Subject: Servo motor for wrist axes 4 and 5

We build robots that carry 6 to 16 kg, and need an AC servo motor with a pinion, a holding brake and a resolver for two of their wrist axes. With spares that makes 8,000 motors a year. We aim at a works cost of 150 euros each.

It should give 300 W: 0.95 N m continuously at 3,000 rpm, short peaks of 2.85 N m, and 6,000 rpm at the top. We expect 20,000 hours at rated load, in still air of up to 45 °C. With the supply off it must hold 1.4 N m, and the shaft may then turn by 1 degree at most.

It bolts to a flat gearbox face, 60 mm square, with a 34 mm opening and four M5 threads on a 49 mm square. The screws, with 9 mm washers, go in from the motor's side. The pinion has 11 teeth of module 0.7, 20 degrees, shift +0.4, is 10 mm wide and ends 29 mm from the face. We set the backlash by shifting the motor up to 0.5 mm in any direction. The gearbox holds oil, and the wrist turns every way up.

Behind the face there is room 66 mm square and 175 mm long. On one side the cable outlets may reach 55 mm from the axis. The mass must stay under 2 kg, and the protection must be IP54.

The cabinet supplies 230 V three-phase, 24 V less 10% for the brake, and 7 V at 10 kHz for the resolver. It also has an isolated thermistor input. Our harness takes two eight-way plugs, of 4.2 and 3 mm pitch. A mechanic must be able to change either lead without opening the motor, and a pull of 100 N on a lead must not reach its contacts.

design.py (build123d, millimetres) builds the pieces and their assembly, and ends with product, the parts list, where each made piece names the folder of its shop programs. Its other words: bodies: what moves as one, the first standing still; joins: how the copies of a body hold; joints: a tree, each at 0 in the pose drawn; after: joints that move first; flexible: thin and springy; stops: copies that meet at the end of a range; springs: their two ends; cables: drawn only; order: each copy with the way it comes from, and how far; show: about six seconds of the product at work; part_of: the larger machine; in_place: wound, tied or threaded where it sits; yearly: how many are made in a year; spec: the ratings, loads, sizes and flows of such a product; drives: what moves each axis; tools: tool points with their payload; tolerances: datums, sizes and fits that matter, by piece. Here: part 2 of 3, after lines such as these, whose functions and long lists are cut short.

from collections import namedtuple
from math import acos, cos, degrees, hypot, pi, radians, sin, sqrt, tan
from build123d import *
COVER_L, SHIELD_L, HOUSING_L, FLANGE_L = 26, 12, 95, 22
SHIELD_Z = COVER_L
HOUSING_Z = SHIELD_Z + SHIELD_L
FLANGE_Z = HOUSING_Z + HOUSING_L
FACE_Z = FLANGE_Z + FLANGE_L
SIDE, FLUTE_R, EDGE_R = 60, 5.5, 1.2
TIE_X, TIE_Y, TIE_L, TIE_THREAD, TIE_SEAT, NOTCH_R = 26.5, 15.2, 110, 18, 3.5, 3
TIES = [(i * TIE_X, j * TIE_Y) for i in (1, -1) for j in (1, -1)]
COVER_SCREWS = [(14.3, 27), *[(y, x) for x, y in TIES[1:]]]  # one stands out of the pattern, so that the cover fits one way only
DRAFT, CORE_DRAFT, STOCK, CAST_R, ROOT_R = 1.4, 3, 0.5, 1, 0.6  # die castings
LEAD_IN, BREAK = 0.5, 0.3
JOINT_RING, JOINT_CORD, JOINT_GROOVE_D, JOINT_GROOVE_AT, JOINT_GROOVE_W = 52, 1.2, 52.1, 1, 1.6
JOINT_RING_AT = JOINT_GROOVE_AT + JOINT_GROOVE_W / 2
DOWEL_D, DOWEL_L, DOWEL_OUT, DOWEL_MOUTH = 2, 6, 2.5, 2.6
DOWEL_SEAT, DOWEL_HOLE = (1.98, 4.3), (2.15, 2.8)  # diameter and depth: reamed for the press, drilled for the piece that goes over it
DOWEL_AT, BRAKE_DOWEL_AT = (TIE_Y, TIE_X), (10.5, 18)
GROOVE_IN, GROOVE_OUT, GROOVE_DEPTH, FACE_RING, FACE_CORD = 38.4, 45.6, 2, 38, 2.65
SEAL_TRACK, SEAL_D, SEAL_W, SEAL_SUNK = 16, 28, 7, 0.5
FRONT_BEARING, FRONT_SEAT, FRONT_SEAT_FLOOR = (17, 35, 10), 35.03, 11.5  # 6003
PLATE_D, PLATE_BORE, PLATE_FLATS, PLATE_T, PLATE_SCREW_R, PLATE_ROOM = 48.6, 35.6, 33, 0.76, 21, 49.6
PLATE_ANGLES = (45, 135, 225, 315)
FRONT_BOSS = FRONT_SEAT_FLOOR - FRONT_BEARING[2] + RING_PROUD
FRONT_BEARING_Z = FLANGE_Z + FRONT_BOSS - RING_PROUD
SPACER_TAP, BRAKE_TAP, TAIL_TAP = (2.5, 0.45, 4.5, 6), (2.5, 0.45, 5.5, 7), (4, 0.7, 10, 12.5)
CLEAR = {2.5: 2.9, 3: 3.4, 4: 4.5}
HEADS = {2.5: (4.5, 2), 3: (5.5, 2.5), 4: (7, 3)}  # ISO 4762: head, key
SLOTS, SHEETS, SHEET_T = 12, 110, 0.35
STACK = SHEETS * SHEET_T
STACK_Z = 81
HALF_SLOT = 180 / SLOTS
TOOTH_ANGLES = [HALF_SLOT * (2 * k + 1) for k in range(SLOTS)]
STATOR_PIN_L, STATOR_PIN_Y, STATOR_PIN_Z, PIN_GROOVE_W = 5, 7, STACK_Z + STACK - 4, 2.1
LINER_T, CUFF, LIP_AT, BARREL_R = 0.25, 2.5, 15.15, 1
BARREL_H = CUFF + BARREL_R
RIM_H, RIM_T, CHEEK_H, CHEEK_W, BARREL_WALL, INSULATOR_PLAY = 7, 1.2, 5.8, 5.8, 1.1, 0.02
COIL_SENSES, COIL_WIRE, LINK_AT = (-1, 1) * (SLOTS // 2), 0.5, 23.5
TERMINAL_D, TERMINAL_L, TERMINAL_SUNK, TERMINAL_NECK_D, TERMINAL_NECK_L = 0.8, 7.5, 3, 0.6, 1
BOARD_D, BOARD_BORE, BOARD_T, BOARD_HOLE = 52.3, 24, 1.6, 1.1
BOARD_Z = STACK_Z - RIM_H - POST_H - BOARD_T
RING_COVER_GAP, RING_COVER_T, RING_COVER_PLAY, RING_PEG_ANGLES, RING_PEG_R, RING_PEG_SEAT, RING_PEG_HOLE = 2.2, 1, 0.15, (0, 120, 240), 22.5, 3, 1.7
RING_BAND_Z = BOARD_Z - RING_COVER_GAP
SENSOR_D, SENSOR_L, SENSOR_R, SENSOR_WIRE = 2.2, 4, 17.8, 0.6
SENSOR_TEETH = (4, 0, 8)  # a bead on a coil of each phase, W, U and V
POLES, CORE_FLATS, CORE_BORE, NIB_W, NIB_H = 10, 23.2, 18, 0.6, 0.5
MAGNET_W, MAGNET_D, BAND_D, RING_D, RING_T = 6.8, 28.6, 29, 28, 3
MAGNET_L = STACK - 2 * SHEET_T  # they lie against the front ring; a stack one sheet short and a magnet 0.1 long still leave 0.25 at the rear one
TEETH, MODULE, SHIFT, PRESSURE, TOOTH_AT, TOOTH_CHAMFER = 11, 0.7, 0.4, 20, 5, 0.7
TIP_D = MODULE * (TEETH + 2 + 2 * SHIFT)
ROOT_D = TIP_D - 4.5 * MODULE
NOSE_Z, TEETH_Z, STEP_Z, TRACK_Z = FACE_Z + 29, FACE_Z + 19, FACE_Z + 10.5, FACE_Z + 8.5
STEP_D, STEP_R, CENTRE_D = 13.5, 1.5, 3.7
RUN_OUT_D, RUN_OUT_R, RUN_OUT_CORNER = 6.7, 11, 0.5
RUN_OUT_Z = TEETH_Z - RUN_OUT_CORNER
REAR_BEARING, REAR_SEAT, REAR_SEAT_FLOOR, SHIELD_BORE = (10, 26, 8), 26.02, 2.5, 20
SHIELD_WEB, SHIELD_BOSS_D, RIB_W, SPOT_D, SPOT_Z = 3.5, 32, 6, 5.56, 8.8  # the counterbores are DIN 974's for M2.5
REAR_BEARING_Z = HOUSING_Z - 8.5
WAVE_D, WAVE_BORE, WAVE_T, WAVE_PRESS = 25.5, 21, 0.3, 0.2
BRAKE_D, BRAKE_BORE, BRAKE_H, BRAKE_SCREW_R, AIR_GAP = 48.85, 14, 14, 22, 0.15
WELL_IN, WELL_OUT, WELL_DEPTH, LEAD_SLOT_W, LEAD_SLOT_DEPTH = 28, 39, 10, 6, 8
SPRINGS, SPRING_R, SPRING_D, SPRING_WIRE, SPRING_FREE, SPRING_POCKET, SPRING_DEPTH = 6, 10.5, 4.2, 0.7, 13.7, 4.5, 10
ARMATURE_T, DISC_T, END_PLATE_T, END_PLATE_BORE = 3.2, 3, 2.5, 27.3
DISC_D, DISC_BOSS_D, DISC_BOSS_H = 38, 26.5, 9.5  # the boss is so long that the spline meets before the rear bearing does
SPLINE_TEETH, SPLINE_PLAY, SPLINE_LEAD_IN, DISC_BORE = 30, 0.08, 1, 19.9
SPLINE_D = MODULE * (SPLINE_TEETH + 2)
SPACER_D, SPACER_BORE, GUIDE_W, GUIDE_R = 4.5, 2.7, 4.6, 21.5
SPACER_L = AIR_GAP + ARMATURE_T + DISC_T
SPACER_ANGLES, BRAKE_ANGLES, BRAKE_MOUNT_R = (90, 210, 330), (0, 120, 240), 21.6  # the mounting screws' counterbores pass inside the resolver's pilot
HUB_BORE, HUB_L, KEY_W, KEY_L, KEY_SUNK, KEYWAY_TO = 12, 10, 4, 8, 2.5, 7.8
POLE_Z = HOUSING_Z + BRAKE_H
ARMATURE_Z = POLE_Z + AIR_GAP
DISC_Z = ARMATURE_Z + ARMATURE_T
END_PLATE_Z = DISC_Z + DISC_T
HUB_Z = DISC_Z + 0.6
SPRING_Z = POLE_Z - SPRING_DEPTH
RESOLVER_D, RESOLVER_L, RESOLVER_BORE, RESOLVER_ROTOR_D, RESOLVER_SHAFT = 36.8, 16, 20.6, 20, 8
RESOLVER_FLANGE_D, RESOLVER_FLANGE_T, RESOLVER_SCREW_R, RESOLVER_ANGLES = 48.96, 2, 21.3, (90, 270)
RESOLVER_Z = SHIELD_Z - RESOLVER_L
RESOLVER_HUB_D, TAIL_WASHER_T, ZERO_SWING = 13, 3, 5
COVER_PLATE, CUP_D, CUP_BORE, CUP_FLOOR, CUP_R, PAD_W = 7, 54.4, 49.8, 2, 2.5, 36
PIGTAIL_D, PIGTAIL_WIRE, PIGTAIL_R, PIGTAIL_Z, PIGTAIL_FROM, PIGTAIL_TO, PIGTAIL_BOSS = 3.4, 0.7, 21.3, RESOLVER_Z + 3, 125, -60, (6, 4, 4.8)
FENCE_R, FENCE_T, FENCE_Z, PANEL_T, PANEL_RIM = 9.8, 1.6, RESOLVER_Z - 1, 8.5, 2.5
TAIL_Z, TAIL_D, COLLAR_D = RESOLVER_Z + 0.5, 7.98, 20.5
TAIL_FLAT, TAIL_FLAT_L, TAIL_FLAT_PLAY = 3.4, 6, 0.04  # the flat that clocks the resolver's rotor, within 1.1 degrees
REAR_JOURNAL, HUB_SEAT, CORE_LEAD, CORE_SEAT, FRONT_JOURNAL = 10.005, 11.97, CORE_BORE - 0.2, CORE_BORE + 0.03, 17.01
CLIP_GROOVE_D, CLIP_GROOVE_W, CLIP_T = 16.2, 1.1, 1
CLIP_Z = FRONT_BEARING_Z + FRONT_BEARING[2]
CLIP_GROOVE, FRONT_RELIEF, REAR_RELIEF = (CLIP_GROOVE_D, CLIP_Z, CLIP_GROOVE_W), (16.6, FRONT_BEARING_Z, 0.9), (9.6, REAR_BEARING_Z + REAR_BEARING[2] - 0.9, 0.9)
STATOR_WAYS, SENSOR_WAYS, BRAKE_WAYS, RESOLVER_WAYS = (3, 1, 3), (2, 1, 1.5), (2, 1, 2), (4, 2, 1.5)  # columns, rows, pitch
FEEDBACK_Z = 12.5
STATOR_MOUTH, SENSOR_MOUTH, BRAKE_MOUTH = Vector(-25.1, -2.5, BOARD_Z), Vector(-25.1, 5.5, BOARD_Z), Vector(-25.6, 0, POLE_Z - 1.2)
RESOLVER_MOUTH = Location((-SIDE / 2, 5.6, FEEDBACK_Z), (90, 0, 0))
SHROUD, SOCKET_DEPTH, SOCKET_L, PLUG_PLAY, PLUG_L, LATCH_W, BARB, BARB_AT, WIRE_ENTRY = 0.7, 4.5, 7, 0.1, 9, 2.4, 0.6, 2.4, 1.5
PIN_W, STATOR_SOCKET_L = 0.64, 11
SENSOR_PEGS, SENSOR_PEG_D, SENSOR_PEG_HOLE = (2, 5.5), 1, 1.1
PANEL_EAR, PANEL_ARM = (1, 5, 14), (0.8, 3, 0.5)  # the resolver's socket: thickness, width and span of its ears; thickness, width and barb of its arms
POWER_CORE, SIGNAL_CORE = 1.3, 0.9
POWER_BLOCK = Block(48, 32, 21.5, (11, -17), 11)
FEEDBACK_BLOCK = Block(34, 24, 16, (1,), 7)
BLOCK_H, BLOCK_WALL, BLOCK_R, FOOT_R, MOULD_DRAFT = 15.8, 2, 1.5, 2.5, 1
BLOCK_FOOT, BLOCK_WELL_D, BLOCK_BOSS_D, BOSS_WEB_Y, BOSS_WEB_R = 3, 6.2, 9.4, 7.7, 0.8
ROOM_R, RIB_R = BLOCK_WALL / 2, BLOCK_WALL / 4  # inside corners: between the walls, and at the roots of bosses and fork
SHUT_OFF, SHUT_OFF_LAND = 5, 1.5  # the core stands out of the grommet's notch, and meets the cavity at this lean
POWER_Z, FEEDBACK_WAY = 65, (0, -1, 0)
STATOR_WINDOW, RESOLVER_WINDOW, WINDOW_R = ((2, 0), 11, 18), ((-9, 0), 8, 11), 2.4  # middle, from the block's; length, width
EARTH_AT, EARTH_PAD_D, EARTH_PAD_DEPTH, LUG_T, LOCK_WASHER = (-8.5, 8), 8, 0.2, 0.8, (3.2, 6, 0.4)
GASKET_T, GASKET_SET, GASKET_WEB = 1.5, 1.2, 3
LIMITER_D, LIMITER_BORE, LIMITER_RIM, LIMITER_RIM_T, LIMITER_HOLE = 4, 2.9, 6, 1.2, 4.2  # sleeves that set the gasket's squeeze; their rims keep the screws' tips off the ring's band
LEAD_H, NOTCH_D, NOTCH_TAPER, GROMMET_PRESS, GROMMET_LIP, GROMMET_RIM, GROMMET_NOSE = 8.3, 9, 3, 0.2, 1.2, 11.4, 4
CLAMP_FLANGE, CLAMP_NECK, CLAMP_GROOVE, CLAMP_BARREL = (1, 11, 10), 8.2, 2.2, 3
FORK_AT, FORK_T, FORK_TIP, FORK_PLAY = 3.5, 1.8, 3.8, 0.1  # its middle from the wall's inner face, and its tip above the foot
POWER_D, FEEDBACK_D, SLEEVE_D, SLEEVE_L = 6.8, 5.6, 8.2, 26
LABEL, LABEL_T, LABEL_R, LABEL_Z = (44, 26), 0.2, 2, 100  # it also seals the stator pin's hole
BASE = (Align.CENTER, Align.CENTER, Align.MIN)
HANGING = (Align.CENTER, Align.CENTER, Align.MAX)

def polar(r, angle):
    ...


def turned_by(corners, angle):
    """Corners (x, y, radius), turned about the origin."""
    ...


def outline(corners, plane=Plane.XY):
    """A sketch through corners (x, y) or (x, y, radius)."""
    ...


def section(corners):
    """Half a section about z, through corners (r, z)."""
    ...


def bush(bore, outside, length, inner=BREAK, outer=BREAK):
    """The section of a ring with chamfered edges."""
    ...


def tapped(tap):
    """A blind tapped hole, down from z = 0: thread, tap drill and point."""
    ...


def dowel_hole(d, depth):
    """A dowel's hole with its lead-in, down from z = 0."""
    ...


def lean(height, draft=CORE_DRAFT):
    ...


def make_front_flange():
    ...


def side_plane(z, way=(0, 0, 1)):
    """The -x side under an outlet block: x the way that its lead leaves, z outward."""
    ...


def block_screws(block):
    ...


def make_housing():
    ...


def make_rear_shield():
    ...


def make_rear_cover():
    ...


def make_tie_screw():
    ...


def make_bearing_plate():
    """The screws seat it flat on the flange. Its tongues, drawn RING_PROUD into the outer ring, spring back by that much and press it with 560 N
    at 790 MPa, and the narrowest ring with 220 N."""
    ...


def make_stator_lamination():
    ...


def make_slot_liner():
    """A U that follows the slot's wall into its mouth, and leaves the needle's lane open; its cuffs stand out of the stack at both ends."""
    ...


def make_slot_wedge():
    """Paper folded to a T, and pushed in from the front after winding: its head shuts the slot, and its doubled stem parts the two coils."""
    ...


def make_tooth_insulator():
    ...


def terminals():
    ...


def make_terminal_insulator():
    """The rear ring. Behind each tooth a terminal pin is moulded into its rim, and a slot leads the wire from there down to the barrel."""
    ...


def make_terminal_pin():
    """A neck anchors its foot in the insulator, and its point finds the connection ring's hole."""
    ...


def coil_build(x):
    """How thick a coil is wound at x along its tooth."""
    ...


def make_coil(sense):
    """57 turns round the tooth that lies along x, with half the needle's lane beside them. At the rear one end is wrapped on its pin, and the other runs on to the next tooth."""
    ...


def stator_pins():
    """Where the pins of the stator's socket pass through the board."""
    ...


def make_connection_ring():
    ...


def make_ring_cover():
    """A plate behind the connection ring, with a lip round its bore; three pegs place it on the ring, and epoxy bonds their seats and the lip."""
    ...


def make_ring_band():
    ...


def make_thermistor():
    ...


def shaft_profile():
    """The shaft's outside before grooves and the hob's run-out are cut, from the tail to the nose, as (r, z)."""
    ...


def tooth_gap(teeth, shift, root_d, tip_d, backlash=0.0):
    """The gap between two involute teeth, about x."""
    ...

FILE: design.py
def make_shaft():
    with BuildPart() as shaft:
        # 60 degree centre hole in the nose
        revolve(section([(0, TAIL_Z), *shaft_profile(), (CENTRE_D / 2, NOSE_Z), (0, NOSE_Z - CENTRE_D / 2 * sqrt(3))]), Axis.Z)
        for d, z, width in (CLIP_GROOVE, FRONT_RELIEF, REAR_RELIEF):
            revolve(section([(d / 2, z), (d / 2 + 1, z), (d / 2 + 1, z + width), (d / 2, z + width)]), Axis.Z, mode=Mode.SUBTRACT)
        fillet(shaft.edges().filter_by(GeomType.CIRCLE).filter_by_position(Axis.Z, STEP_Z - 0.01, STEP_Z + 0.01).sort_by(SortBy.RADIUS)[0], STEP_R)
        with BuildSketch(Plane.XZ):
            with BuildLine():
                hollow = CenterArc((RUN_OUT_D / 2 + RUN_OUT_R, RUN_OUT_Z), RUN_OUT_R, 180, 90)
                corner = CenterArc((RUN_OUT_D / 2 + RUN_OUT_CORNER, RUN_OUT_Z), RUN_OUT_CORNER, 180, -90)
                Polyline(corner @ 1, (RUN_OUT_D / 2 + RUN_OUT_R, TEETH_Z), hollow @ 1)
            make_face()
        revolve(axis=Axis.Z, mode=Mode.SUBTRACT)
        with BuildSketch(Plane.XY.offset(RUN_OUT_Z + 0.2)):
            gap = tooth_gap(TEETH, SHIFT, ROOT_D, TIP_D)
            with PolarLocations(0, TEETH, 180 / TEETH):
                add(gap)
        extrude(amount=NOSE_Z - RUN_OUT_Z, mode=Mode.SUBTRACT)
        with BuildSketch(Plane.YZ.offset(HUB_BORE / 2 - KEY_SUNK)), Locations((0, HUB_Z + HUB_L / 2)):  # DIN 6885 keyseat
            SlotOverall(KEY_L, KEY_W, rotation=90)
        extrude(amount=KEY_W, mode=Mode.SUBTRACT)
        with Locations((TAIL_FLAT, 0, TAIL_Z)):
            Box(TAIL_D, TAIL_D, TAIL_FLAT_L, align=(Align.MIN, Align.CENTER, Align.MIN), mode=Mode.SUBTRACT)
        with Locations((0, 0, TAIL_Z)):
            add(tapped(TAIL_TAP), rotation=(180, 0, 0), mode=Mode.SUBTRACT)
            Cone(2.5, 2, 0.5 * sqrt(3), align=BASE, mode=Mode.SUBTRACT)
    return shaft.part


def rotor_corners():
    """Ten flats for the magnets, with a nib between each two."""
    a, half = CORE_FLATS / 2, radians(180 / POLES)
    root = (a - NIB_W / 2 * sin(half)) / cos(half)
    nib = [(root, -NIB_W / 2), (root + NIB_H, -NIB_W / 2, 0.2), (root + NIB_H, NIB_W / 2, 0.2), (root, NIB_W / 2)]
    return [c for k in range(POLES) for c in turned_by(nib, (k + 0.5) * 360 / POLES)]


def make_rotor_lamination():
    with BuildPart() as sheet:
        extrude(outline(rotor_corners()), amount=SHEET_T)
        Hole(CORE_BORE / 2)
    return sheet.part


def make_magnet():
    with BuildPart() as magnet:
        with BuildSketch():
            Circle(MAGNET_D / 2)
            with Locations((CORE_FLATS / 2, 0)):
                Rectangle(MAGNET_D, MAGNET_W, align=(Align.MIN, Align.CENTER), mode=Mode.INTERSECT)
        extrude(amount=MAGNET_L)
    return magnet.part


def make_tube(bore, outside, length):
    with BuildPart() as tube:
        Cylinder(outside / 2, length, align=BASE)
        Hole(bore / 2)
    return tube.part


def make_bush(*sizes):
    with BuildPart() as ring:
        revolve(section(bush(*sizes)), Axis.Z)
    return ring.part


BALANCE_RING = (CORE_SEAT - 0.04, RING_D, RING_T, LEAD_IN, BREAK)
RESOLVER_SPACER = (RESOLVER_SHAFT + 0.1, RESOLVER_HUB_D, REAR_BEARING_Z - SHIELD_Z, BREAK, BREAK)
TAIL_WASHER = (CLEAR[4], RESOLVER_HUB_D, TAIL_WASHER_T, 0.2, BREAK)
BRAKE_SPACER = (SPACER_BORE, SPACER_D, SPACER_L)


def make_balance_ring():
    return make_bush(*BALANCE_RING)


def make_resolver_spacer():
    return make_bush(*RESOLVER_SPACER)


def make_tail_washer():
    return make_bush(*TAIL_WASHER)


def make_key():
    with BuildPart() as key:
        with BuildSketch():
            SlotOverall(KEY_L, KEY_W)
        extrude(amount=KEY_W)
    return key.part


# Brake

def make_brake_body():
    with BuildPart() as body:
        revolve(section(bush(BRAKE_BORE, BRAKE_D, BRAKE_H)), Axis.Z)
        with BuildSketch(Plane.XY.offset(BRAKE_H)):
            Circle(WELL_OUT / 2)
            Circle(WELL_IN / 2, mode=Mode.SUBTRACT)
        extrude(amount=-WELL_DEPTH, mode=Mode.SUBTRACT)
        with Locations((-BRAKE_SCREW_R, 0, BRAKE_H)):  # room for the coil's socket
            Box(BRAKE_D - WELL_OUT, LEAD_SLOT_W, LEAD_SLOT_DEPTH, align=HANGING, mode=Mode.SUBTRACT)
        with Locations((0, 0, BRAKE_H)), PolarLocations(SPRING_R, SPRINGS):
            Cylinder(SPRING_POCKET / 2, SPRING_DEPTH, align=HANGING, mode=Mode.SUBTRACT)
        with Locations(*[(*polar(BRAKE_SCREW_R, angle), BRAKE_H) for angle in SPACER_ANGLES]):
            add(tapped(SPACER_TAP), mode=Mode.SUBTRACT)
        with Locations(*[polar(BRAKE_MOUNT_R, angle) for angle in BRAKE_ANGLES]):
            add(tapped(BRAKE_TAP), rotation=(180, 0, 0), mode=Mode.SUBTRACT)
        with Locations(BRAKE_DOWEL_AT):
            add(dowel_hole(*DOWEL_HOLE), rotation=(180, 0, 0), mode=Mode.SUBTRACT)
    return body.part


def make_brake_coil():
    """Both ends of the winding go to the socket that is potted with it."""
    with BuildPart() as coil:
        revolve(section(bush(WELL_IN + 0.2, WELL_OUT - 0.2, WELL_DEPTH - 0.6, LEAD_IN, LEAD_IN)), Axis.Z)
        with Locations(BRAKE_MOUTH - (0, 0, POLE_Z - WELL_DEPTH)):
            add(socket(BRAKE_WAYS))
    return coil.part


def make_brake_spring():
    return make_tube(SPRING_D - 2 * SPRING_WIRE, SPRING_D, ARMATURE_Z - SPRING_Z)


def make_armature():
    with BuildPart() as armature:
        with BuildSketch():
            Circle(BRAKE_D / 2)
            Circle(BRAKE_BORE / 2, mode=Mode.SUBTRACT)
            # three notches ride on the spacers and carry the torque
            with PolarLocations(GUIDE_R + 2, len(SPACER_ANGLES), SPACER_ANGLES[0]):
                SlotCenterToCenter(4, GUIDE_W, mode=Mode.SUBTRACT)
        extrude(amount=ARMATURE_T)
    return armature.part


def make_brake_end_plate():
    with BuildPart() as plate:
        with BuildSketch():
            Circle(BRAKE_D / 2)
            Circle(END_PLATE_BORE / 2, mode=Mode.SUBTRACT)
            with Locations(*[polar(BRAKE_SCREW_R, angle) for angle in SPACER_ANGLES]):
                Circle(CLEAR[2.5] / 2, mode=Mode.SUBTRACT)
        extrude(amount=END_PLATE_T)
    return plate.part


def make_brake_spacer():
    return make_tube(*BRAKE_SPACER)


def disc_moulding():
    """The friction disc as it is pressed, with stock on both faces and in its bore."""
    rim, boss, bore, top = DISC_D / 2, DISC_BOSS_D / 2 + 0.2, DISC_BORE / 2 - STOCK, DISC_T + BREAK
    with BuildPart() as disc:
        revolve(section([(bore, -BREAK), (rim, -BREAK), (rim - lean(top + BREAK, MOULD_DRAFT), top), (boss + lean(DISC_BOSS_H - top, MOULD_DRAFT), top), (boss, DISC_BOSS_H),
                         (bore + lean(DISC_BOSS_H + BREAK, MOULD_DRAFT), DISC_BOSS_H)]), Axis.Z)
    return disc.part


def disc_face():
    return [(DISC_BOSS_D / 2, DISC_BOSS_H), (DISC_BOSS_D / 2, DISC_T), (DISC_D / 2 + 1, DISC_T)]


def disc_bore():
    """From the lead-in, where the hub enters."""
    return [(DISC_BORE / 2 + SPLINE_LEAD_IN, DISC_BOSS_H), (DISC_BORE / 2, DISC_BOSS_H - SPLINE_LEAD_IN), (DISC_BORE / 2, -2 * BREAK)]


def spline(root_d, tip_d, backlash=0.0):
    with BuildSketch() as sketch:
        Circle(tip_d / 2)
        gap = tooth_gap(SPLINE_TEETH, 0, root_d, tip_d, backlash)
        with PolarLocations(0, SPLINE_TEETH, 180 / SPLINE_TEETH):
            add(gap, mode=Mode.SUBTRACT)
    return sketch.sketch


def disc_spline():
    return spline(DISC_BORE - 0.2, SPLINE_D + MODULE / 2)


def make_friction_disc():
    with BuildPart() as disc:
        add(disc_moulding())
        split(bisect_by=Plane.XY, keep=Keep.TOP)
        revolve(section([*disc_face(), (DISC_D / 2 + 1, DISC_BOSS_H)]), Axis.Z, mode=Mode.SUBTRACT)
        revolve(section([(0, DISC_BOSS_H), *disc_bore(), (0, -2 * BREAK)]), Axis.Z, mode=Mode.SUBTRACT)
        extrude(disc_spline(), amount=DISC_BOSS_H, mode=Mode.SUBTRACT)
    return disc.part


HUB_RING = (HUB_BORE, SPLINE_D, HUB_L, BREAK, SPLINE_LEAD_IN)


def make_brake_hub():
    with BuildPart() as hub:
        revolve(section(bush(*HUB_RING)), Axis.Z)
        extrude(spline(SPLINE_D - 4.5 * MODULE, SPLINE_D + 0.2, SPLINE_PLAY), amount=HUB_L, mode=Mode.INTERSECT)
        Box(KEYWAY_TO, KEY_W, HUB_L, align=(Align.MIN, Align.CENTER, Align.MIN), mode=Mode.SUBTRACT)
    return hub.part


# Outlets

def block_size(block, height, inset=0.0):
    """An outlet block's length and width at a height above its foot."""
    return block.length - 2 * lean(height, MOULD_DRAFT) - 2 * inset, block.foot + (block.top - block.foot) * height / BLOCK_H - 2.1 * inset


def block_section(block, height):
    with BuildSketch(Plane.XY.offset(height)) as sketch:
        RectangleRounded(*block_size(block, height), FOOT_R)
    return sketch.sketch


def wall_at(block):
    """The inner face of the wall that the lead leaves by."""
    return block.length / 2 - BLOCK_WALL - lean(LEAD_H, MOULD_DRAFT)


def screw_wells(block, width, plane=Plane.XY):
    """Slots that run outward from the block's screws."""
    with BuildSketch(plane) as sketch:
        with Locations(*[(x, y + (5 if y > 0 else -5)) for x, y in block_screws(block)]):
            SlotCenterToCenter(10, width, rotation=90)
    return sketch.sketch


def arch(d, x):
    """Across the lead at x: round about the lead, and widening down to the block's foot."""
    (y, z), top = polar(d / 2, NOTCH_TAPER), (0, LEAD_H + d / 2)
    foot = y + lean(LEAD_H + z, NOTCH_TAPER)
    with BuildSketch(Plane.YZ.offset(x)) as sketch:
        with BuildLine():
            ThreePointArc((y, LEAD_H + z), top, (-y, LEAD_H + z))
            Polyline((-y, LEAD_H + z), (-foot, 0), (foot, 0), (y, LEAD_H + z))
        make_face()
    return sketch.sketch


def block_body(block):
    with BuildPart() as body:
        loft([block_section(block, 0), block_section(block, BLOCK_H)], ruled=True)
        fillet(body.faces().sort_by(Axis.Z)[-1].edges(), BLOCK_R)
    return body.part


def fork(block):
    """A rib across the block, with a slot for the clamp's square neck."""
    x = wall_at(block) - FORK_AT
    tip, root = FORK_T / 2, FORK_T / 2 + lean(BLOCK_H - FORK_TIP, MOULD_DRAFT / 2)
    floor, top = LEAD_H + CLAMP_NECK / 2 + FORK_PLAY, (CLAMP_NECK + FORK_PLAY) / 2
    mouth = top + lean(floor - FORK_TIP, MOULD_DRAFT / 2)
    half = [(top, floor), (mouth, FORK_TIP + LEAD_IN), (mouth + LEAD_IN, FORK_TIP)]
    with BuildPart() as rib:
        extrude(section([(x - tip, FORK_TIP, BREAK), (x + tip, FORK_TIP, BREAK), (x + root, BLOCK_H), (x - root, BLOCK_H)]), amount=block.foot / 2, both=True)
        extrude(outline(half + [(-y, z) for y, z in half[::-1]], Plane.YZ.offset(x)), amount=FORK_T, both=True, mode=Mode.SUBTRACT)
    return rib.part


def screw_bosses(block):
    """The walls round the screws' wells; a second pair stands so near the closed end that a web joins it to that wall."""
    with BuildSketch() as sketch:
        add(screw_wells(block, BLOCK_BOSS_D))
        for x in block.screws_x[1:]:
            with Locations((x, 0)), GridLocations(0, 2 * (BOSS_WEB_Y + BLOCK_BOSS_D / 2), 1, 2):
                Rectangle(BLOCK_BOSS_D, BLOCK_BOSS_D, align=(Align.MAX, Align.CENTER))
            for side in (1, -1):
                fillet(sketch.vertices().sort_by_distance((x, side * BOSS_WEB_Y, 0))[0], BOSS_WEB_R)
    return sketch.sketch


def block_room(block):
    """The inside, and the notch for the grommet, which is open to the foot so that a finished lead drops in."""
    high = BLOCK_H - BLOCK_WALL
    (x0, y0), (x1, y1) = ([size / 2 for size in block_size(block, z, BLOCK_WALL)] for z in (0, high))
    with BuildPart() as room:
        extrude(outline([(-y0, 0), (y0, 0), (y1, high), (-y1, high)], Plane.YZ), amount=block.length / 2, both=True)
        extrude(section([(-x0, 0), (x0, 0), (x1, high), (-x1, high)]), amount=block.foot / 2, both=True, mode=Mode.INTERSECT)
        fillet(room.edges().filter_by_position(Axis.Z, BREAK, BLOCK_H), ROOM_R)
        for rib in (extrude(screw_bosses(block), amount=BLOCK_H, taper=-MOULD_DRAFT, mode=Mode.PRIVATE), fork(block)):
            add(rib, mode=Mode.SUBTRACT)
            fillet(room.edges(Select.NEW).filter_by_position(Axis.Z, BREAK, BLOCK_H), RIB_R)
        extrude(arch(NOTCH_D, wall_at(block) - 1), amount=2 * BLOCK_WALL, dir=(1, 0, 0))
        add(block_body(block), mode=Mode.INTERSECT)
    return room.part


def block_core(block):
    """What the core forms, with the wedge that carries it on through the notch."""
    top = LEAD_H + NOTCH_D / 2
    x = block_size(block, top)[0] / 2 + SHUT_OFF_LAND
    with BuildPart() as core:
        extrude(arch(NOTCH_D, wall_at(block) + BLOCK_WALL / 2), amount=3 * BLOCK_WALL, dir=(1, 0, 0))
        split(bisect_by=Plane((x, 0, top), z_dir=(cos(radians(SHUT_OFF)), 0, sin(radians(SHUT_OFF)))), keep=Keep.BOTTOM)
        add(block_room(block))
    return core.part


def make_block(block):
    with BuildPart() as cover:
        add(block_body(block))
        extrude(screw_wells(block, BLOCK_WELL_D, Plane.XY.offset(BLOCK_FOOT)), amount=BLOCK_H, taper=-MOULD_DRAFT, mode=Mode.SUBTRACT)
        add(block_room(block), mode=Mode.SUBTRACT)
        with Locations(*[(x, y, BLOCK_FOOT) for x, y in block_screws(block)]):
            Hole(LIMITER_HOLE / 2, BLOCK_FOOT)
    return cover.part


def make_outlet_block():
    return make_block(POWER_BLOCK)


def make_feedback_block():
    return make_block(FEEDBACK_BLOCK)


def lead_plane(x):
    """Across the lead at x, about its middle."""
    return Plane((x, 0, LEAD_H), x_dir=(0, 1, 0), z_dir=(1, 0, 0))


def make_grommet(lead):
    """The block's notch squeezes it round the lead and onto the gasket; it is drawn GROMMET_PRESS into the notch, and x = 0 is the wall's inner face."""
    with BuildPart() as grommet:
        for d, x, length in ((GROMMET_RIM - 1, -GROMMET_LIP, GROMMET_LIP), (NOTCH_D + 2 * GROMMET_PRESS, 0, BLOCK_WALL), (GROMMET_RIM, BLOCK_WALL, GROMMET_LIP)):
            extrude(arch(d, x), amount=length, dir=(1, 0, 0))
        with Locations(lead_plane(BLOCK_WALL + GROMMET_LIP)):
            Cone(lead / 2 + 1.3, lead / 2 + 0.9, GROMMET_NOSE - GROMMET_LIP, align=BASE)
            Cylinder(lead / 2, 4 * GROMMET_NOSE, mode=Mode.SUBTRACT)
    return grommet.part


def make_power_grommet():
    return make_grommet(POWER_D)


def make_feedback_grommet():
    return make_grommet(FEEDBACK_D)


def limiter_profile():
    """From the foot, which stands on the motor's side, to the rim."""
    r, rim, under = LIMITER_D / 2, LIMITER_RIM / 2, GASKET_SET + BLOCK_FOOT
    return [(r - 0.2, 0), (r, 0.2), (r, under), (rim, under), (rim, under + LIMITER_RIM_T)]


def make_limiter():
    with BuildPart() as limiter:
        profile = limiter_profile()
        revolve(section([(LIMITER_BORE / 2, 0), *profile, (LIMITER_BORE / 2, profile[-1][1])]), Axis.Z)
    return limiter.part


def gasket_opening(block):
    """It is narrow from each pair of screws to that end of the block."""
    front, *rear = block.screws_x
    a, b, eye = block.length / 2 - GASKET_WEB, block.foot / 2 - GASKET_WEB, LIMITER_D / 2 + GASKET_WEB
    y = block.screw_y - eye
    half = [(a, y, 1), (front - eye, y, eye), (front - eye, b, 1), *([(rear[0] + eye, b, 1), (rear[0] + eye, y, eye), (-a, y, 1)] if rear else [(-a, b, 1)])]
    return half + [(u, -v, r) for u, v, r in half[::-1]]


def make_gasket(block):
    with BuildPart() as gasket:
        with BuildSketch():
            RectangleRounded(block.length, block.foot, FOOT_R)
            add(outline(gasket_opening(block)), mode=Mode.SUBTRACT)
            with Locations(*block_screws(block)):
                Circle(LIMITER_D / 2, mode=Mode.SUBTRACT)
        extrude(amount=GASKET_T)
    return gasket.part


def make_outlet_gasket():
    return make_gasket(POWER_BLOCK)


def make_feedback_gasket():
    return make_gasket(FEEDBACK_BLOCK)


def make_rating_label():
    with BuildPart() as label:
        with BuildSketch():
            RectangleRounded(*LABEL, LABEL_R)
        extrude(amount=LABEL_T)
    return label.part


# Bought parts

def make_cap_screw(d, length):
    head, key = HEADS[d]
    with BuildPart() as screw:
        revolve(section([(0, -length), (0.38 * d, -length), (d / 2, 0.12 * d - length), (d / 2, 0), (head / 2, 0), (head / 2, 0.9 * d), (head / 2 - 0.09 * d, d), (0, d)]), Axis.Z)
        with BuildSketch(Plane.XY.offset(d)):
            RegularPolygon(key / 2, 6, major_radius=False)
        extrude(amount=-0.55 * d, mode=Mode.SUBTRACT)
    return screw.part


def make_dowel(length):
    with BuildPart() as dowel:
        Cylinder(DOWEL_D / 2, length, align=BASE)
        chamfer(dowel.edges().filter_by(GeomType.CIRCLE), 0.1 * DOWEL_D)
    return dowel.part


def make_o_ring(bore, cord):
    with BuildPart() as ring:
        Torus((bore + cord) / 2, cord / 2)
    return ring.part


def make_inner_ring(bore, outside, width):
    return make_bush(bore, bore + 0.32 * (outside - bore), width, BREAK, 0.1)


def make_outer_ring(bore, outside, width):
    return make_bush(bore + 0.345 * (outside - bore), outside, width, 0.1, BREAK)


def make_shaft_seal():
    """Its open side and garter spring face the gear oil; the lip is drawn 0.15 into its track."""
    r, lip, w = SEAL_D / 2 + 0.04, SEAL_TRACK / 2 - 0.15, SEAL_W
    with BuildPart() as seal:
        revolve(section([(8.1, 0), (r - 0.5, 0), (r, 0.7), (r, w - 0.4), (r - 0.4, w), (13, w, 0.2), (12.6, 1.6, 0.6), (10, 1.6, 0.5), (9.6, 3.4), (9.6, 5.4), (10.3, 5.7), (10.3, 6.2, 0.2),
                         (9, 6.2, 0.2), (lip, 4.9), (8.8, 2.6), (8.9, 1.2)]), Axis.Z)
        with Locations((0, 0, 4.5)):
            Torus(10.4, 0.95)
    return seal.part


def make_circlip():
    with BuildPart() as clip:
        with BuildSketch():
            with Locations((-0.45, 0)):
                Circle(9.95)
            with Locations((9.4, 2.3), (9.4, -2.3)):
                Circle(1.7)
                Circle(0.85, mode=Mode.SUBTRACT)
            Circle(CLIP_GROOVE_D / 2, mode=Mode.SUBTRACT)
            Rectangle(15, 1.4, align=(Align.MIN, Align.CENTER), mode=Mode.SUBTRACT)
        extrude(amount=CLIP_T)
    return clip.part


def make_wave_washer():
    """Three waves, drawn WAVE_PRESS higher than its gap."""
    wave = (REAR_BEARING_Z - SHIELD_Z - REAR_SEAT_FLOOR + WAVE_PRESS - WAVE_T) / 2
    rims = [Edge.make_spline([Vector(*polar(d / 2, a), wave * (1 - cos(radians(3 * a)))) for a in range(0, 360, 10)], periodic=True) for d in (WAVE_BORE, WAVE_D)]
    with BuildPart() as washer:
        add(Solid.extrude(Face.make_surface_from_curves(*rims), (0, 0, WAVE_T)))
    return washer.part


def make_resolver_stator():
    with BuildPart() as stator:
        r, f, z = RESOLVER_D / 2, RESOLVER_FLANGE_D / 2, RESOLVER_L - RESOLVER_FLANGE_T
        revolve(section([(RESOLVER_BORE / 2, 0), (r - 0.5, 0), (r, 0.5), (r, z), (f, z), (f, RESOLVER_L - BREAK), (f - BREAK, RESOLVER_L), (RESOLVER_BORE / 2, RESOLVER_L)]), Axis.Z)
        with BuildSketch(Plane.XY.offset(z)):  # slots to set the zero
            for angle in RESOLVER_ANGLES:
                with BuildLine(mode=Mode.PRIVATE):
                    arc = CenterArc((0, 0), RESOLVER_SCREW_R, angle - ZERO_SWING, 2 * ZERO_SWING)
                SlotArc(arc, 3.2)
        extrude(amount=RESOLVER_FLANGE_T, mode=Mode.SUBTRACT)
        # the boss that its pigtail leaves by
        with Locations(Location((*polar(PIGTAIL_R, PIGTAIL_TO), PIGTAIL_Z - RESOLVER_Z), (0, 0, PIGTAIL_TO))):
            with Locations((PIGTAIL_D / 2 + SHROUD, WIRE_ENTRY, 0)):
                Box(*PIGTAIL_BOSS, align=(Align.MAX, Align.MAX, Align.CENTER))
            Cylinder(PIGTAIL_D / 2, 2 * WIRE_ENTRY, rotation=(-90, 0, 0), align=BASE, mode=Mode.SUBTRACT)
    return stator.part


def make_resolver_rotor():
    with BuildPart() as rotor:
        a, r, z = RESOLVER_SHAFT / 2, RESOLVER_ROTOR_D / 2, RESOLVER_L
        revolve(section([(a, 0), (r, 0), (r, 5), (r - 1.5, 5), (r - 1.5, 7), (r, 7), (r, z - 2), (RESOLVER_HUB_D / 2, z - 2), (RESOLVER_HUB_D / 2, z), (a + BREAK, z), (a, z - BREAK)]), Axis.Z)
        with Locations((TAIL_FLAT + TAIL_FLAT_PLAY, 0, 0)):  # flat in the bore
            Box(1, RESOLVER_SHAFT, TAIL_FLAT_L, align=(Align.MIN, Align.CENTER, Align.MIN))
    return rotor.part


def make_lead_clamp(lead):
    """Its barrel is crimped to a hexagon on the sheath; x = 0 is the middle of the groove, which takes the block's fork."""
    thick, wide, high = CLAMP_FLANGE
    with BuildPart() as clamp:
        with Locations((0, 0, LEAD_H)):
            Box(CLAMP_GROOVE, CLAMP_NECK, CLAMP_NECK)
            with GridLocations(CLAMP_GROOVE + thick, 0, 2, 1):
                Box(thick, wide, high)
        with BuildSketch(lead_plane(-CLAMP_GROOVE / 2 - thick)):
            RegularPolygon(lead / 2 + 0.6, 6, major_radius=False)
        extrude(amount=-CLAMP_BARREL)
        with Locations(lead_plane(0)):
            Hole(lead / 2)
    return clamp.part


def socket_way(ways, column, row):
    """The y and z of a contact, from the middle of the mouth's upper edge."""
    columns, _, pitch = ways
    return ((columns - 1) / 2 - column) * pitch, -SHROUD - (row + 0.5) * pitch


def socket_size(ways):
    columns, rows, pitch = ways
    return columns * pitch + 2 * SHROUD, rows * pitch + 2 * SHROUD


def plug_nose(ways, play):
    """Its section, which one bevelled corner keys."""
    columns, rows, pitch = ways
    y, top, bottom, bevel = columns * pitch / 2 + play, play - SHROUD, -SHROUD - rows * pitch - play, 0.3 * pitch
    return outline([(-y, bottom), (y, bottom), (y, top - bevel), (y - bevel, top), (-y, top)], Plane.YZ)


def socket(ways, length=SOCKET_L):
    """A shroud that opens toward -x, with a barb under it for the plug's latch; the contacts inside are not drawn"""
    width, height = socket_size(ways)
    with BuildPart() as shroud:
        Box(length, width, height, align=(Align.MIN, Align.CENTER, Align.MAX))
        extrude(plug_nose(ways, PLUG_PLAY), amount=SOCKET_DEPTH, dir=(1, 0, 0), mode=Mode.SUBTRACT)
        extrude(section([(BREAK, -height), (BARB_AT, -height), (BARB_AT, -height - BARB), (BARB_AT - LEAD_IN, -height - BARB)]), amount=LATCH_W / 2, both=True)
    return shroud.part


def wire_entries(ways, core, x):
    """The holes in a crimp housing's back at x."""
    columns, rows, _ = ways
    with BuildSketch(Plane.YZ.offset(x)) as holes, Locations(*[socket_way(ways, column, row) for column in range(columns) for row in range(rows)]):
        Circle(core / 2 + 0.05)
    return holes.sketch


def make_stator_socket():
    """A right-angle header with a closed back: its pins leave it only into the connection ring."""
    with BuildPart() as header:
        add(socket(STATOR_WAYS, STATOR_SOCKET_L))
        with Locations(*[(x - STATOR_MOUTH.X, y - STATOR_MOUTH.Y) for x, y in stator_pins().values()]):
            Box(PIN_W, PIN_W, BOARD_T + 1, align=BASE)
    return header.part

def make_thermistor_socket():
    """It is crimped on the chain's own leads and bonded to the connection ring, which only its two plastic pegs enter; they take the plug's push and pull."""
    r = SENSOR_PEG_D / 2
    with BuildPart() as housing:
        add(socket(SENSOR_WAYS))
        extrude(wire_entries(SENSOR_WAYS, SENSOR_WIRE, SOCKET_L), amount=-WIRE_ENTRY, mode=Mode.SUBTRACT)
        peg = revolve(section([(0, 0), (r, 0), (r, BOARD_T), (r - BREAK, BOARD_T + LEAD_IN), (0, BOARD_T + LEAD_IN)]), Axis.Z, mode=Mode.PRIVATE)
        with Locations(*[(x, 0) for x in SENSOR_PEGS]):
            add(peg)
    return housing.part


def make_resolver_socket():
    """A panel socket on the resolver's pigtail. It is pushed through the cover's window from inside, until its ears meet the wall and its two arms catch on the pad."""
    (along, _), length, width = RESOLVER_WINDOW
    (ear_t, ear_w, span), (arm_t, arm_w, barb) = PANEL_EAR, PANEL_ARM
    middle, side = RESOLVER_MOUTH.position.Y + along, width / 2 - PLUG_PLAY
    arm = [(SOCKET_L, side - arm_t), (SOCKET_L, side), (-PLUG_PLAY, side), (-PLUG_PLAY, width / 2 + barb), (-LEAD_IN, width / 2 + barb), (-2, side - BREAK), (-2, side - arm_t)]
    with BuildPart() as housing:
        add(socket(RESOLVER_WAYS))
        with BuildSketch(Plane.YZ.offset(SOCKET_L)), Locations((0, middle)):
            RectangleRounded(2 * side, length - 2 * PLUG_PLAY, WINDOW_R - PLUG_PLAY)
        extrude(amount=PANEL_T + ear_t - SOCKET_L)
        with Locations((PANEL_T, 0, middle + (length - ear_w) / 2 - 0.5)):
            Box(ear_t, span, ear_w, align=(Align.MIN, Align.CENTER, Align.CENTER))
        for way in (1, -1):
            extrude(outline([(x, way * y) for x, y in arm], Plane.XY.offset(middle)), amount=arm_w / 2, both=True)
        extrude(wire_entries(RESOLVER_WAYS, PIGTAIL_WIRE, PANEL_T + ear_t), amount=-WIRE_ENTRY, mode=Mode.SUBTRACT)
    return housing.part


def make_inner_plug(ways, core):
    """A crimp housing as it sits in its socket; the latch lets go when its tail is pressed."""
    width, height = socket_size(ways)
    hook, post, gap, arm = BARB_AT + PLUG_PLAY / 2, -PLUG_L / 2, BARB + 0.4, BARB + 1.3
    latch = [(post, 2 * PLUG_PLAY), (post - 1, 2 * PLUG_PLAY), (post - 1, -gap), (-PLUG_L, -gap), (-PLUG_L, -arm), (hook + 1.5, -arm), (hook + 1.5, -gap), (hook + LEAD_IN, -PLUG_PLAY),
             (hook, -PLUG_PLAY), (hook, -gap), (post, -gap)]
    with BuildPart() as plug:
        with Locations((0, 0, -height / 2)):
            Box(PLUG_L, width - 2 * PLUG_PLAY, height - 2 * PLUG_PLAY, align=(Align.MAX, Align.CENTER, Align.CENTER))
        extrude(plug_nose(ways, 0), amount=SOCKET_DEPTH - PLUG_PLAY, dir=(1, 0, 0))
        chamfer(plug.faces().sort_by(Axis.X)[-1].edges(), BREAK)
        extrude(section([(x, z - height) for x, z in latch]), amount=LATCH_W / 2, both=True)
        extrude(wire_entries(ways, core, -PLUG_L), amount=WIRE_ENTRY, mode=Mode.SUBTRACT)
    return plug.part


def make_earth_lug():
    with BuildPart() as lug:
        with BuildSketch():
            Circle(2.8)
            Rectangle(3, 5, align=(Align.CENTER, Align.MAX))
            Circle(1.6, mode=Mode.SUBTRACT)
        extrude(amount=LUG_T)
        with BuildSketch(Plane.XZ.offset(4)), Locations((0, 1.4)):
            Circle(1.4)
            Circle(0.65, mode=Mode.SUBTRACT)
        extrude(amount=4)
    return lug.part


def plug_ways(columns, pitch):
    return [((k - (columns - 1) / 2) * pitch, (row + 0.5) * pitch + 0.6) for row in (0, 1) for k in range(columns)]


def make_plug(columns, pitch):
    """A two-row crimp housing, keyed by its bevelled sleeves and latch; the wires enter at y = 0 and it mates toward -y."""
    width, height, body = columns * pitch + 1.2, 2 * pitch + 1.2, 2.5 * pitch
    with BuildPart() as plug:
        Box(width, body, height, align=(Align.CENTER, Align.MAX, Align.MIN))
        with BuildSketch(Plane.XZ.offset(body)) as sleeves:
            with Locations(*plug_ways(columns, pitch)):
                Rectangle(0.86 * pitch, 0.86 * pitch)
            chamfer(sleeves.vertices().group_by(Axis.Y)[0], 0.2 * pitch)
        extrude(amount=2.2 * pitch)
        with BuildSketch(Plane.XZ), Locations(*plug_ways(columns, pitch)):
            Circle(0.24 * pitch)
        extrude(amount=1.5, mode=Mode.SUBTRACT)
        with BuildSketch(Plane.XZ.offset(body)), Locations(*plug_ways(columns, pitch)):
            Rectangle(0.45 * pitch, 0.45 * pitch)
        extrude(amount=2.2 * pitch, mode=Mode.SUBTRACT)
        latch = [(-1, 2), (-1, 3.2), (-body - pitch, 3.2), (-body - pitch - 1.5, 1), (-body - pitch + 0.5, 1), (-body - pitch + 0.5, 2), (-body + 1, 2), (-body + 1, -0.2), (-body + 3, -0.2), (-body + 3, 2)]
        extrude(outline([(y, height + z) for y, z in latch], Plane.YZ), amount=0.4 * pitch, both=True)
    return plug.part


UP, DOWN, IN, OUT = (0, 0, 1), (0, 0, -1), (1, 0, 0), (-1, 0, 0)
POWER_SEAT, FEEDBACK_SEAT = side_plane(POWER_Z).location, side_plane(FEEDBACK_Z, FEEDBACK_WAY).location
POWER_WALL, FEEDBACK_WALL = POWER_SEAT * Pos(wall_at(POWER_BLOCK), 0, GASKET_SET), FEEDBACK_SEAT * Pos(wall_at(FEEDBACK_BLOCK), 0, GASKET_SET)
SHEATH_IN = FORK_AT + CLAMP_GROOVE / 2 + CLAMP_FLANGE[0] + CLAMP_BARREL + 0.4
SLEEVE = Plane((24.2, 49.6, 88.5), z_dir=(0.64, -0.42, -0.64))
POWER_PLUG, FEEDBACK_PLUG = Location((45, 4, 0)), Location((18, -106, 0), (0, 0, 50))
POWER_WAYS, FEEDBACK_WAYS = (4, 4.2), (4, 3)  # columns and pitch
SENSOR_Z = STACK_Z - BARREL_H - coil_build(SENSOR_R) - SENSOR_D / 2 / cos(radians(HALF_SLOT))
FAN_SPREAD, FAN_TWIST = 2.6, 55  # the loose cores between sleeve and plug

if __name__ == "__main__":
    stator_sheet, rotor_sheet, liner, wedge, terminal_pin, magnet = make_stator_lamination(), make_rotor_lamination(), make_slot_liner(), make_slot_wedge(), make_terminal_pin(), make_magnet()
    clockwise, anticlockwise, bead, balance_ring, spring, spacer = make_coil(1), make_coil(-1), make_thermistor(), make_balance_ring(), make_brake_spring(), make_brake_spacer()
    joint_ring, tie_screw, cover_screw, dowel = make_o_ring(JOINT_RING, JOINT_CORD), make_tie_screw(), make_cap_screw(3, 12), make_dowel(DOWEL_L)
    plate_screw, spacer_screw, brake_screw, resolver_screw = make_cap_screw(2.5, 5), make_cap_screw(2.5, 12), make_cap_screw(2.5, 8), make_cap_screw(3, 8)
    limiter, outlet_screw, lock_washer = make_limiter(), make_cap_screw(2.5, 10), make_tube(*LOCK_WASHER)
    rotor_at = Rot(0, 0, TOOTH_AT)
    from_rear = Rot(180, 0, 0)
    screws_at = [at * Location(place) for at, block in ((POWER_SEAT, POWER_BLOCK), (FEEDBACK_SEAT, FEEDBACK_BLOCK)) for place in block_screws(block)]
    earth_at = POWER_SEAT * Location((*EARTH_AT, -EARTH_PAD_DEPTH))
    assembly = Compound(children=[
        Location((0, 0, FLANGE_Z)) * make_front_flange(),  # Front flange-1
        Location((0, 0, HOUSING_Z)) * make_housing(),  # Housing-1
        Location((0, 0, SHIELD_Z)) * make_rear_shield(),  # Rear shield-1
        Location((0, 0, 0)) * make_rear_cover(),  # Rear cover-1
        Location((0, 0, FACE_Z - GROOVE_DEPTH + FACE_CORD / 2)) * make_o_ring(GROOVE_IN - 0.1, FACE_CORD),  # Face O-ring-1
        Location((0, 0, FACE_Z - SEAL_SUNK - SEAL_W)) * make_shaft_seal(),  # Shaft seal-1
        *[Location((0, 0, z)) * joint_ring for z in (FLANGE_Z - JOINT_RING_AT, HOUSING_Z + JOINT_RING_AT, SHIELD_Z - JOINT_RING_AT)],  # Joint O-ring
        *[Location((x, y, SHIELD_Z + TIE_SEAT)) * from_rear * tie_screw for x, y in TIES],  # Tie screw
        *[Location((x, y, COVER_L - COVER_PLATE)) * from_rear * cover_screw for x, y in COVER_SCREWS],  # Cover screw
        Location((*DOWEL_AT, FLANGE_Z + DOWEL_OUT - DOWEL_L)) * dowel,  # Dowel-1
        Location((*DOWEL_AT, HOUSING_Z - DOWEL_OUT)) * dowel,  # Dowel-2
        Location((*BRAKE_DOWEL_AT, HOUSING_Z + DOWEL_OUT - DOWEL_L)) * dowel,  # Dowel-3
        Location((SIDE / 2, STATOR_PIN_Y, STATOR_PIN_Z), (0, -90, 0)) * make_dowel(STATOR_PIN_L),  # Stator pin-1
        Location((0, 0, FRONT_BEARING_Z)) * make_outer_ring(*FRONT_BEARING),  # Front bearing outer ring-1
        Location((0, 0, FRONT_BEARING_Z)) * make_inner_ring(*FRONT_BEARING),  # Front bearing inner ring-1
        Location((0, 0, FLANGE_Z + FRONT_BOSS - PLATE_T)) * make_bearing_plate(),  # Bearing plate-1
        *[Location((*polar(PLATE_SCREW_R, a), FLANGE_Z + FRONT_BOSS - PLATE_T)) * from_rear * plate_screw for a in PLATE_ANGLES],  # Plate screw
        Location((0, 0, REAR_BEARING_Z)) * make_outer_ring(*REAR_BEARING),  # Rear bearing outer ring-1
        Location((0, 0, REAR_BEARING_Z)) * make_inner_ring(*REAR_BEARING),  # Rear bearing inner ring-1
        Location((0, 0, SHIELD_Z + REAR_SEAT_FLOOR - WAVE_PRESS / 2)) * make_wave_washer(),  # Wave washer-1
        *[Location((0, 0, STACK_Z + k * SHEET_T)) * stator_sheet for k in range(SHEETS)],  # Stator lamination
        *[Location((0, 0, STACK_Z - CUFF), (0, 0, a + HALF_SLOT)) * liner for a in TOOTH_ANGLES],  # Slot liner
        *[Location((0, 0, STACK_Z - CUFF), (0, 0, a + HALF_SLOT)) * wedge for a in TOOTH_ANGLES],  # Slot wedge
        Location((0, 0, STACK_Z + STACK)) * make_tooth_insulator(),  # Tooth insulator-1
        Location((0, 0, STACK_Z)) * from_rear * make_terminal_insulator(),  # Terminal insulator-1
        *[Location((x, y, STACK_Z - RIM_H + TERMINAL_SUNK)) * from_rear * terminal_pin for x, y in terminals()],  # Terminal pin
        *[Location((0, 0, STACK_Z + STACK / 2), (0, 0, a)) * clockwise for a, sense in zip(TOOTH_ANGLES, COIL_SENSES) if sense > 0],  # Clockwise coil
        *[Location((0, 0, STACK_Z + STACK / 2), (0, 0, a)) * anticlockwise for a, sense in zip(TOOTH_ANGLES, COIL_SENSES) if sense < 0],  # Anticlockwise coil
        *[Rot(0, 0, TOOTH_ANGLES[k]) * Location((SENSOR_R, 0, SENSOR_Z), (90, 0, 0)) * bead for k in SENSOR_TEETH],  # Thermistor
        Location((0, 0, BOARD_Z)) * make_connection_ring(),  # Connection ring-1
        Location(STATOR_MOUTH) * make_stator_socket(),  # Stator socket-1
        Location(SENSOR_MOUTH) * make_thermistor_socket(),  # Thermistor socket-1
        Location((0, 0, RING_BAND_Z - RING_COVER_T)) * make_ring_cover(),  # Ring cover-1
        Location((0, 0, RING_BAND_Z)) * make_ring_band(),  # Ring band-1
        rotor_at * make_shaft(),  # Shaft-1
        Location((0, 0, CLIP_Z)) * make_circlip(),  # Circlip-1
        *[Location((0, 0, z)) * balance_ring for z in (STACK_Z + STACK, STACK_Z - RING_T)],  # Balance ring
        *[rotor_at * Location((0, 0, STACK_Z + STACK - (k + 1) * SHEET_T)) * rotor_sheet for k in range(SHEETS)],  # Rotor lamination
        *[rotor_at * Location((0, 0, STACK_Z + STACK - MAGNET_L), (0, 0, k * 360 / POLES)) * magnet for k in range(POLES)],  # Magnet
        Location((0, 0, STACK_Z)) * make_tube(MAGNET_D, BAND_D, STACK),  # Magnet band-1
        rotor_at * Location((HUB_BORE / 2 - KEY_SUNK, 0, HUB_Z + HUB_L / 2), (0, 90, 0)) * make_key(),  # Key-1
        rotor_at * Location((0, 0, HUB_Z)) * make_brake_hub(),  # Brake hub-1
        rotor_at * Location((0, 0, DISC_Z)) * make_friction_disc(),  # Friction disc-1
        Location((0, 0, HOUSING_Z)) * make_brake_body(),  # Brake body-1
        Location((0, 0, POLE_Z - WELL_DEPTH)) * make_brake_coil(),  # Brake coil-1
        *[Location((*polar(SPRING_R, k * 360 / SPRINGS), SPRING_Z)) * spring for k in range(SPRINGS)],  # Brake spring
        Location((0, 0, ARMATURE_Z)) * make_armature(),  # Armature-1
        *[Location((*polar(BRAKE_SCREW_R, a), POLE_Z)) * spacer for a in SPACER_ANGLES],  # Brake spacer
        Location((0, 0, END_PLATE_Z)) * make_brake_end_plate(),  # Brake end plate-1
        *[Location((*polar(BRAKE_SCREW_R, a), END_PLATE_Z + END_PLATE_T)) * spacer_screw for a in SPACER_ANGLES],  # Spacer screw
        *[Location((*polar(BRAKE_MOUNT_R, a), SHIELD_Z + SPOT_Z)) * from_rear * brake_screw for a in BRAKE_ANGLES],  # Brake screw
        Location((0, 0, SHIELD_Z)) * make_resolver_spacer(),  # Resolver spacer-1
        rotor_at * Location((0, 0, RESOLVER_Z)) * make_resolver_rotor(),  # Resolver rotor-1
        Location((0, 0, RESOLVER_Z - TAIL_WASHER_T)) * make_tail_washer(),  # Tail washer-1
        Location((0, 0, RESOLVER_Z - TAIL_WASHER_T)) * from_rear * make_cap_screw(4, 10),  # Tail screw-1
        Location((0, 0, RESOLVER_Z)) * make_resolver_stator(),  # Resolver stator-1
        *[Location((*polar(RESOLVER_SCREW_R, a), SHIELD_Z - RESOLVER_FLANGE_T)) * from_rear * resolver_screw for a in RESOLVER_ANGLES],  # Resolver screw
        Location(STATOR_MOUTH) * make_inner_plug(STATOR_WAYS, POWER_CORE),  # Stator plug-1
        Location(SENSOR_MOUTH) * make_inner_plug(SENSOR_WAYS, SIGNAL_CORE),  # Thermistor plug-1
        Location(BRAKE_MOUTH) * make_inner_plug(BRAKE_WAYS, POWER_CORE),  # Brake plug-1
        RESOLVER_MOUTH * make_resolver_socket(),  # Resolver socket-1
        RESOLVER_MOUTH * make_inner_plug(RESOLVER_WAYS, SIGNAL_CORE),  # Resolver plug-1
        POWER_SEAT * Location((0, 0, (GASKET_SET - GASKET_T) / 2)) * make_outlet_gasket(),  # Outlet gasket-1
        FEEDBACK_SEAT * Location((0, 0, (GASKET_SET - GASKET_T) / 2)) * make_feedback_gasket(),  # Feedback gasket-1
        POWER_SEAT * Location((0, 0, GASKET_SET)) * make_outlet_block(),  # Outlet block-1
        FEEDBACK_SEAT * Location((0, 0, GASKET_SET)) * make_feedback_block(),  # Feedback block-1
        *[at * limiter for at in screws_at],  # Limiter
        *[at * Location((0, 0, GASKET_SET + BLOCK_FOOT + LIMITER_RIM_T)) * outlet_screw for at in screws_at],  # Outlet screw
        *[earth_at * Location((0, 0, z)) * lock_washer for z in (0, LOCK_WASHER[2] + LUG_T)],  # Earth washer
        earth_at * Location((0, 0, LOCK_WASHER[2])) * make_earth_lug(),  # Earth lug-1
        earth_at * Location((0, 0, 2 * LOCK_WASHER[2] + LUG_T)) * make_cap_screw(3, 6),  # Earth screw-1
        POWER_WALL * make_power_grommet(),  # Power grommet-1
        FEEDBACK_WALL * make_feedback_grommet(),  # Feedback grommet-1
        POWER_WALL * Location((-FORK_AT, 0)) * make_lead_clamp(POWER_D),  # Power lead clamp-1
        FEEDBACK_WALL * Location((-FORK_AT, 0)) * make_lead_clamp(FEEDBACK_D),  # Feedback lead clamp-1
        SLEEVE.location * make_tube(POWER_D, SLEEVE_D, SLEEVE_L),  # Lead sleeve-1
        POWER_PLUG * make_plug(*POWER_WAYS),  # Power plug-1
        FEEDBACK_PLUG * make_plug(*FEEDBACK_WAYS),  # Feedback plug-1
        Location((SIDE / 2, 0, LABEL_Z), (0, 90, 0)) * make_rating_label(),  # Rating label-1
    ])


def copies(name, count, first=1):
    return [f"{name}-{k}" for k in range(first, first + count)]


def made(name, material, finish, **more):
    return {name: {"folder": name.lower().replace(" ", "_"), "material": material, "finish": finish, **more}}


def wire(d, finish, *way):
    """A cable on the frame, through (place, direction) pairs."""
    return {"d": d, "finish": finish, "through": [["frame", [round(v, 2) for v in at], [round(v, 3) for v in Vector(heading).normalized()]] for at, heading in way]}


def lead_frames(wall, *stations, lay=0):
    """A plane at each station of a lead, from inside its outlet block outward; outside the block its cores turn by the angle lay in all."""
    block = Plane(wall)
    planes = [Plane(block.from_local_coords((along, 0, LEAD_H)), IN, block.x_dir) for along in (-SHEATH_IN, BLOCK_WALL + GROMMET_NOSE)]
    for at, heading in stations:
        x, z = planes[-1].x_dir, Vector(heading).normalized()
        planes.append(Plane(at, (x - z * x.dot(z)).rotate(Axis((0, 0, 0), z), lay / len(stations)), z))
    return planes


def sheathed(lead, place=(0, 0)):
    """The stations of what lies in a lead at this place from its middle, toward the motor."""
    return [(plane.from_local_coords(place), -plane.z_dir) for plane in lead[::-1]]


def at_way(mouth, ways, column, row, x):
    """The place in line with a socket's way, x behind its mouth."""
    return (Location(mouth) * Pos(x, *socket_way(ways, column, row))).position


def into_plug(*way):
    """The last two stations of a core that is crimped in a way of an inner plug."""
    return [(at_way(*way, x - PLUG_L), IN) for x in (-0.2, WIRE_ENTRY - 0.1)]


def from_plug(plug, way):
    """The first two stations of a core that is crimped in a plug's way (x, z)."""
    heading = (plug * Pos(0, 1, 0)).position - plug.position
    return [((plug * Pos(way[0], y, way[1])).position, heading) for y in (-1.4, 4)]


def round_axis(r, z, start, end, step=40):
    """Stations clockwise round the shaft, from one angle down to another."""
    count = max(round((start - end) / step), 1)
    return [((*polar(r, a), z), (*polar(1, a - 90), 0)) for a in (start + (end - start) * k / count for k in range(count + 1))]


def feedback_core(finish, column, row):
    """A pair goes to each column of the resolver's plug, and the screens' drain wire to the fourth; they turn behind the plug, and pass between the block's screws."""
    way, x, z, bend = (RESOLVER_MOUTH, RESOLVER_WAYS, column, row), 0.6 - 1.2 * row, 1.5 - column, 3.2 + 1.2 * row
    behind = at_way(*way, -PLUG_L - 0.2)
    return SIGNAL_CORE, finish, (x, z), [((behind.X - bend, behind.Y - bend, FEEDBACK_Z + z), -Vector(FEEDBACK_WAY)), *into_plug(*way)]


def pigtail_core(column, row):
    """From the back of the resolver's socket, through the pigtail's sleeve, into the resolver."""
    back = [(at_way(RESOLVER_MOUTH, RESOLVER_WAYS, column, row, PANEL_T + PANEL_EAR[0] + x), IN) for x in (0.1 - WIRE_ENTRY, 0)]
    out, up = (row - 0.5) * (PIGTAIL_WIRE + 0.05), (1.5 - column) * (PIGTAIL_WIRE + 0.05)
    return [*back, *round_axis(PIGTAIL_R + out, PIGTAIL_Z + up, PIGTAIL_FROM, PIGTAIL_TO)]


def sensor_chain():
    """The four wires that run clockwise round the coils' rear ends: from the socket through the ring's notch and the three beads, and back."""
    half, notch, turn = degrees(SENSOR_L / 2 / SENSOR_R), 160, 22
    beads = [notch - (notch - TOOTH_ANGLES[k]) % 360 for k in SENSOR_TEETH]
    runs = [round_axis(SENSOR_R, SENSOR_Z, a - half, b + half) for a, b in zip(beads, [*beads[1:], notch + turn - 360])]
    leads = []
    for column in range(2):
        inside, behind = (at_way(SENSOR_MOUTH, SENSOR_WAYS, column, 0, SOCKET_L + x) for x in (0.1 - WIRE_ENTRY, 0.1))
        leads.append([(inside, Vector(IN)), (behind, Vector(IN)), (behind + (2.2, 0, 2.2), Vector(UP))])
    return [[*leads[0], round_axis(SENSOR_R, SENSOR_Z, notch, beads[0] + half)[-1]], *runs[:-1], [*runs[-1], *[(at, -way) for at, way in leads[1][::-1]]]]


*power_lead, fan = lead_frames(POWER_WALL, ((-41.6, 21, 113.5), (-0.05, 1, 0.03)), ((-42.5, 36, 113.5), (0.05, 1, 0)), ((-28, 51, 111.5), (1, 0.24, -0.1)), ((-3, 53.3, 107.5), (1, 0.03, -0.3)),
                               (SLEEVE.origin, SLEEVE.z_dir), (SLEEVE.offset(SLEEVE_L).origin, SLEEVE.z_dir), ((49.5, 30, 45), (0.1, -0.4, -1)))
feedback_lead = lead_frames(FEEDBACK_WALL, ((-31.5, -37, 13), (1, -1, 0)), ((-22.1, -50.2, 13), (0.35, -1, 0)), ((-14.3, -69.6, 10), (0.55, -1, -0.2)),
                            ((FEEDBACK_PLUG * Pos(0, 22, 3)).position, FEEDBACK_PLUG.position - (FEEDBACK_PLUG * Pos(0, 1, 0)).position), lay=90)

# The cores in the order of their outer plug's ways: diameter, finish, place in the sheath, stations in the outlet block
EARTH_X, EARTH_Z = -SIDE / 2 - 1.6, POWER_Z + EARTH_AT[0]
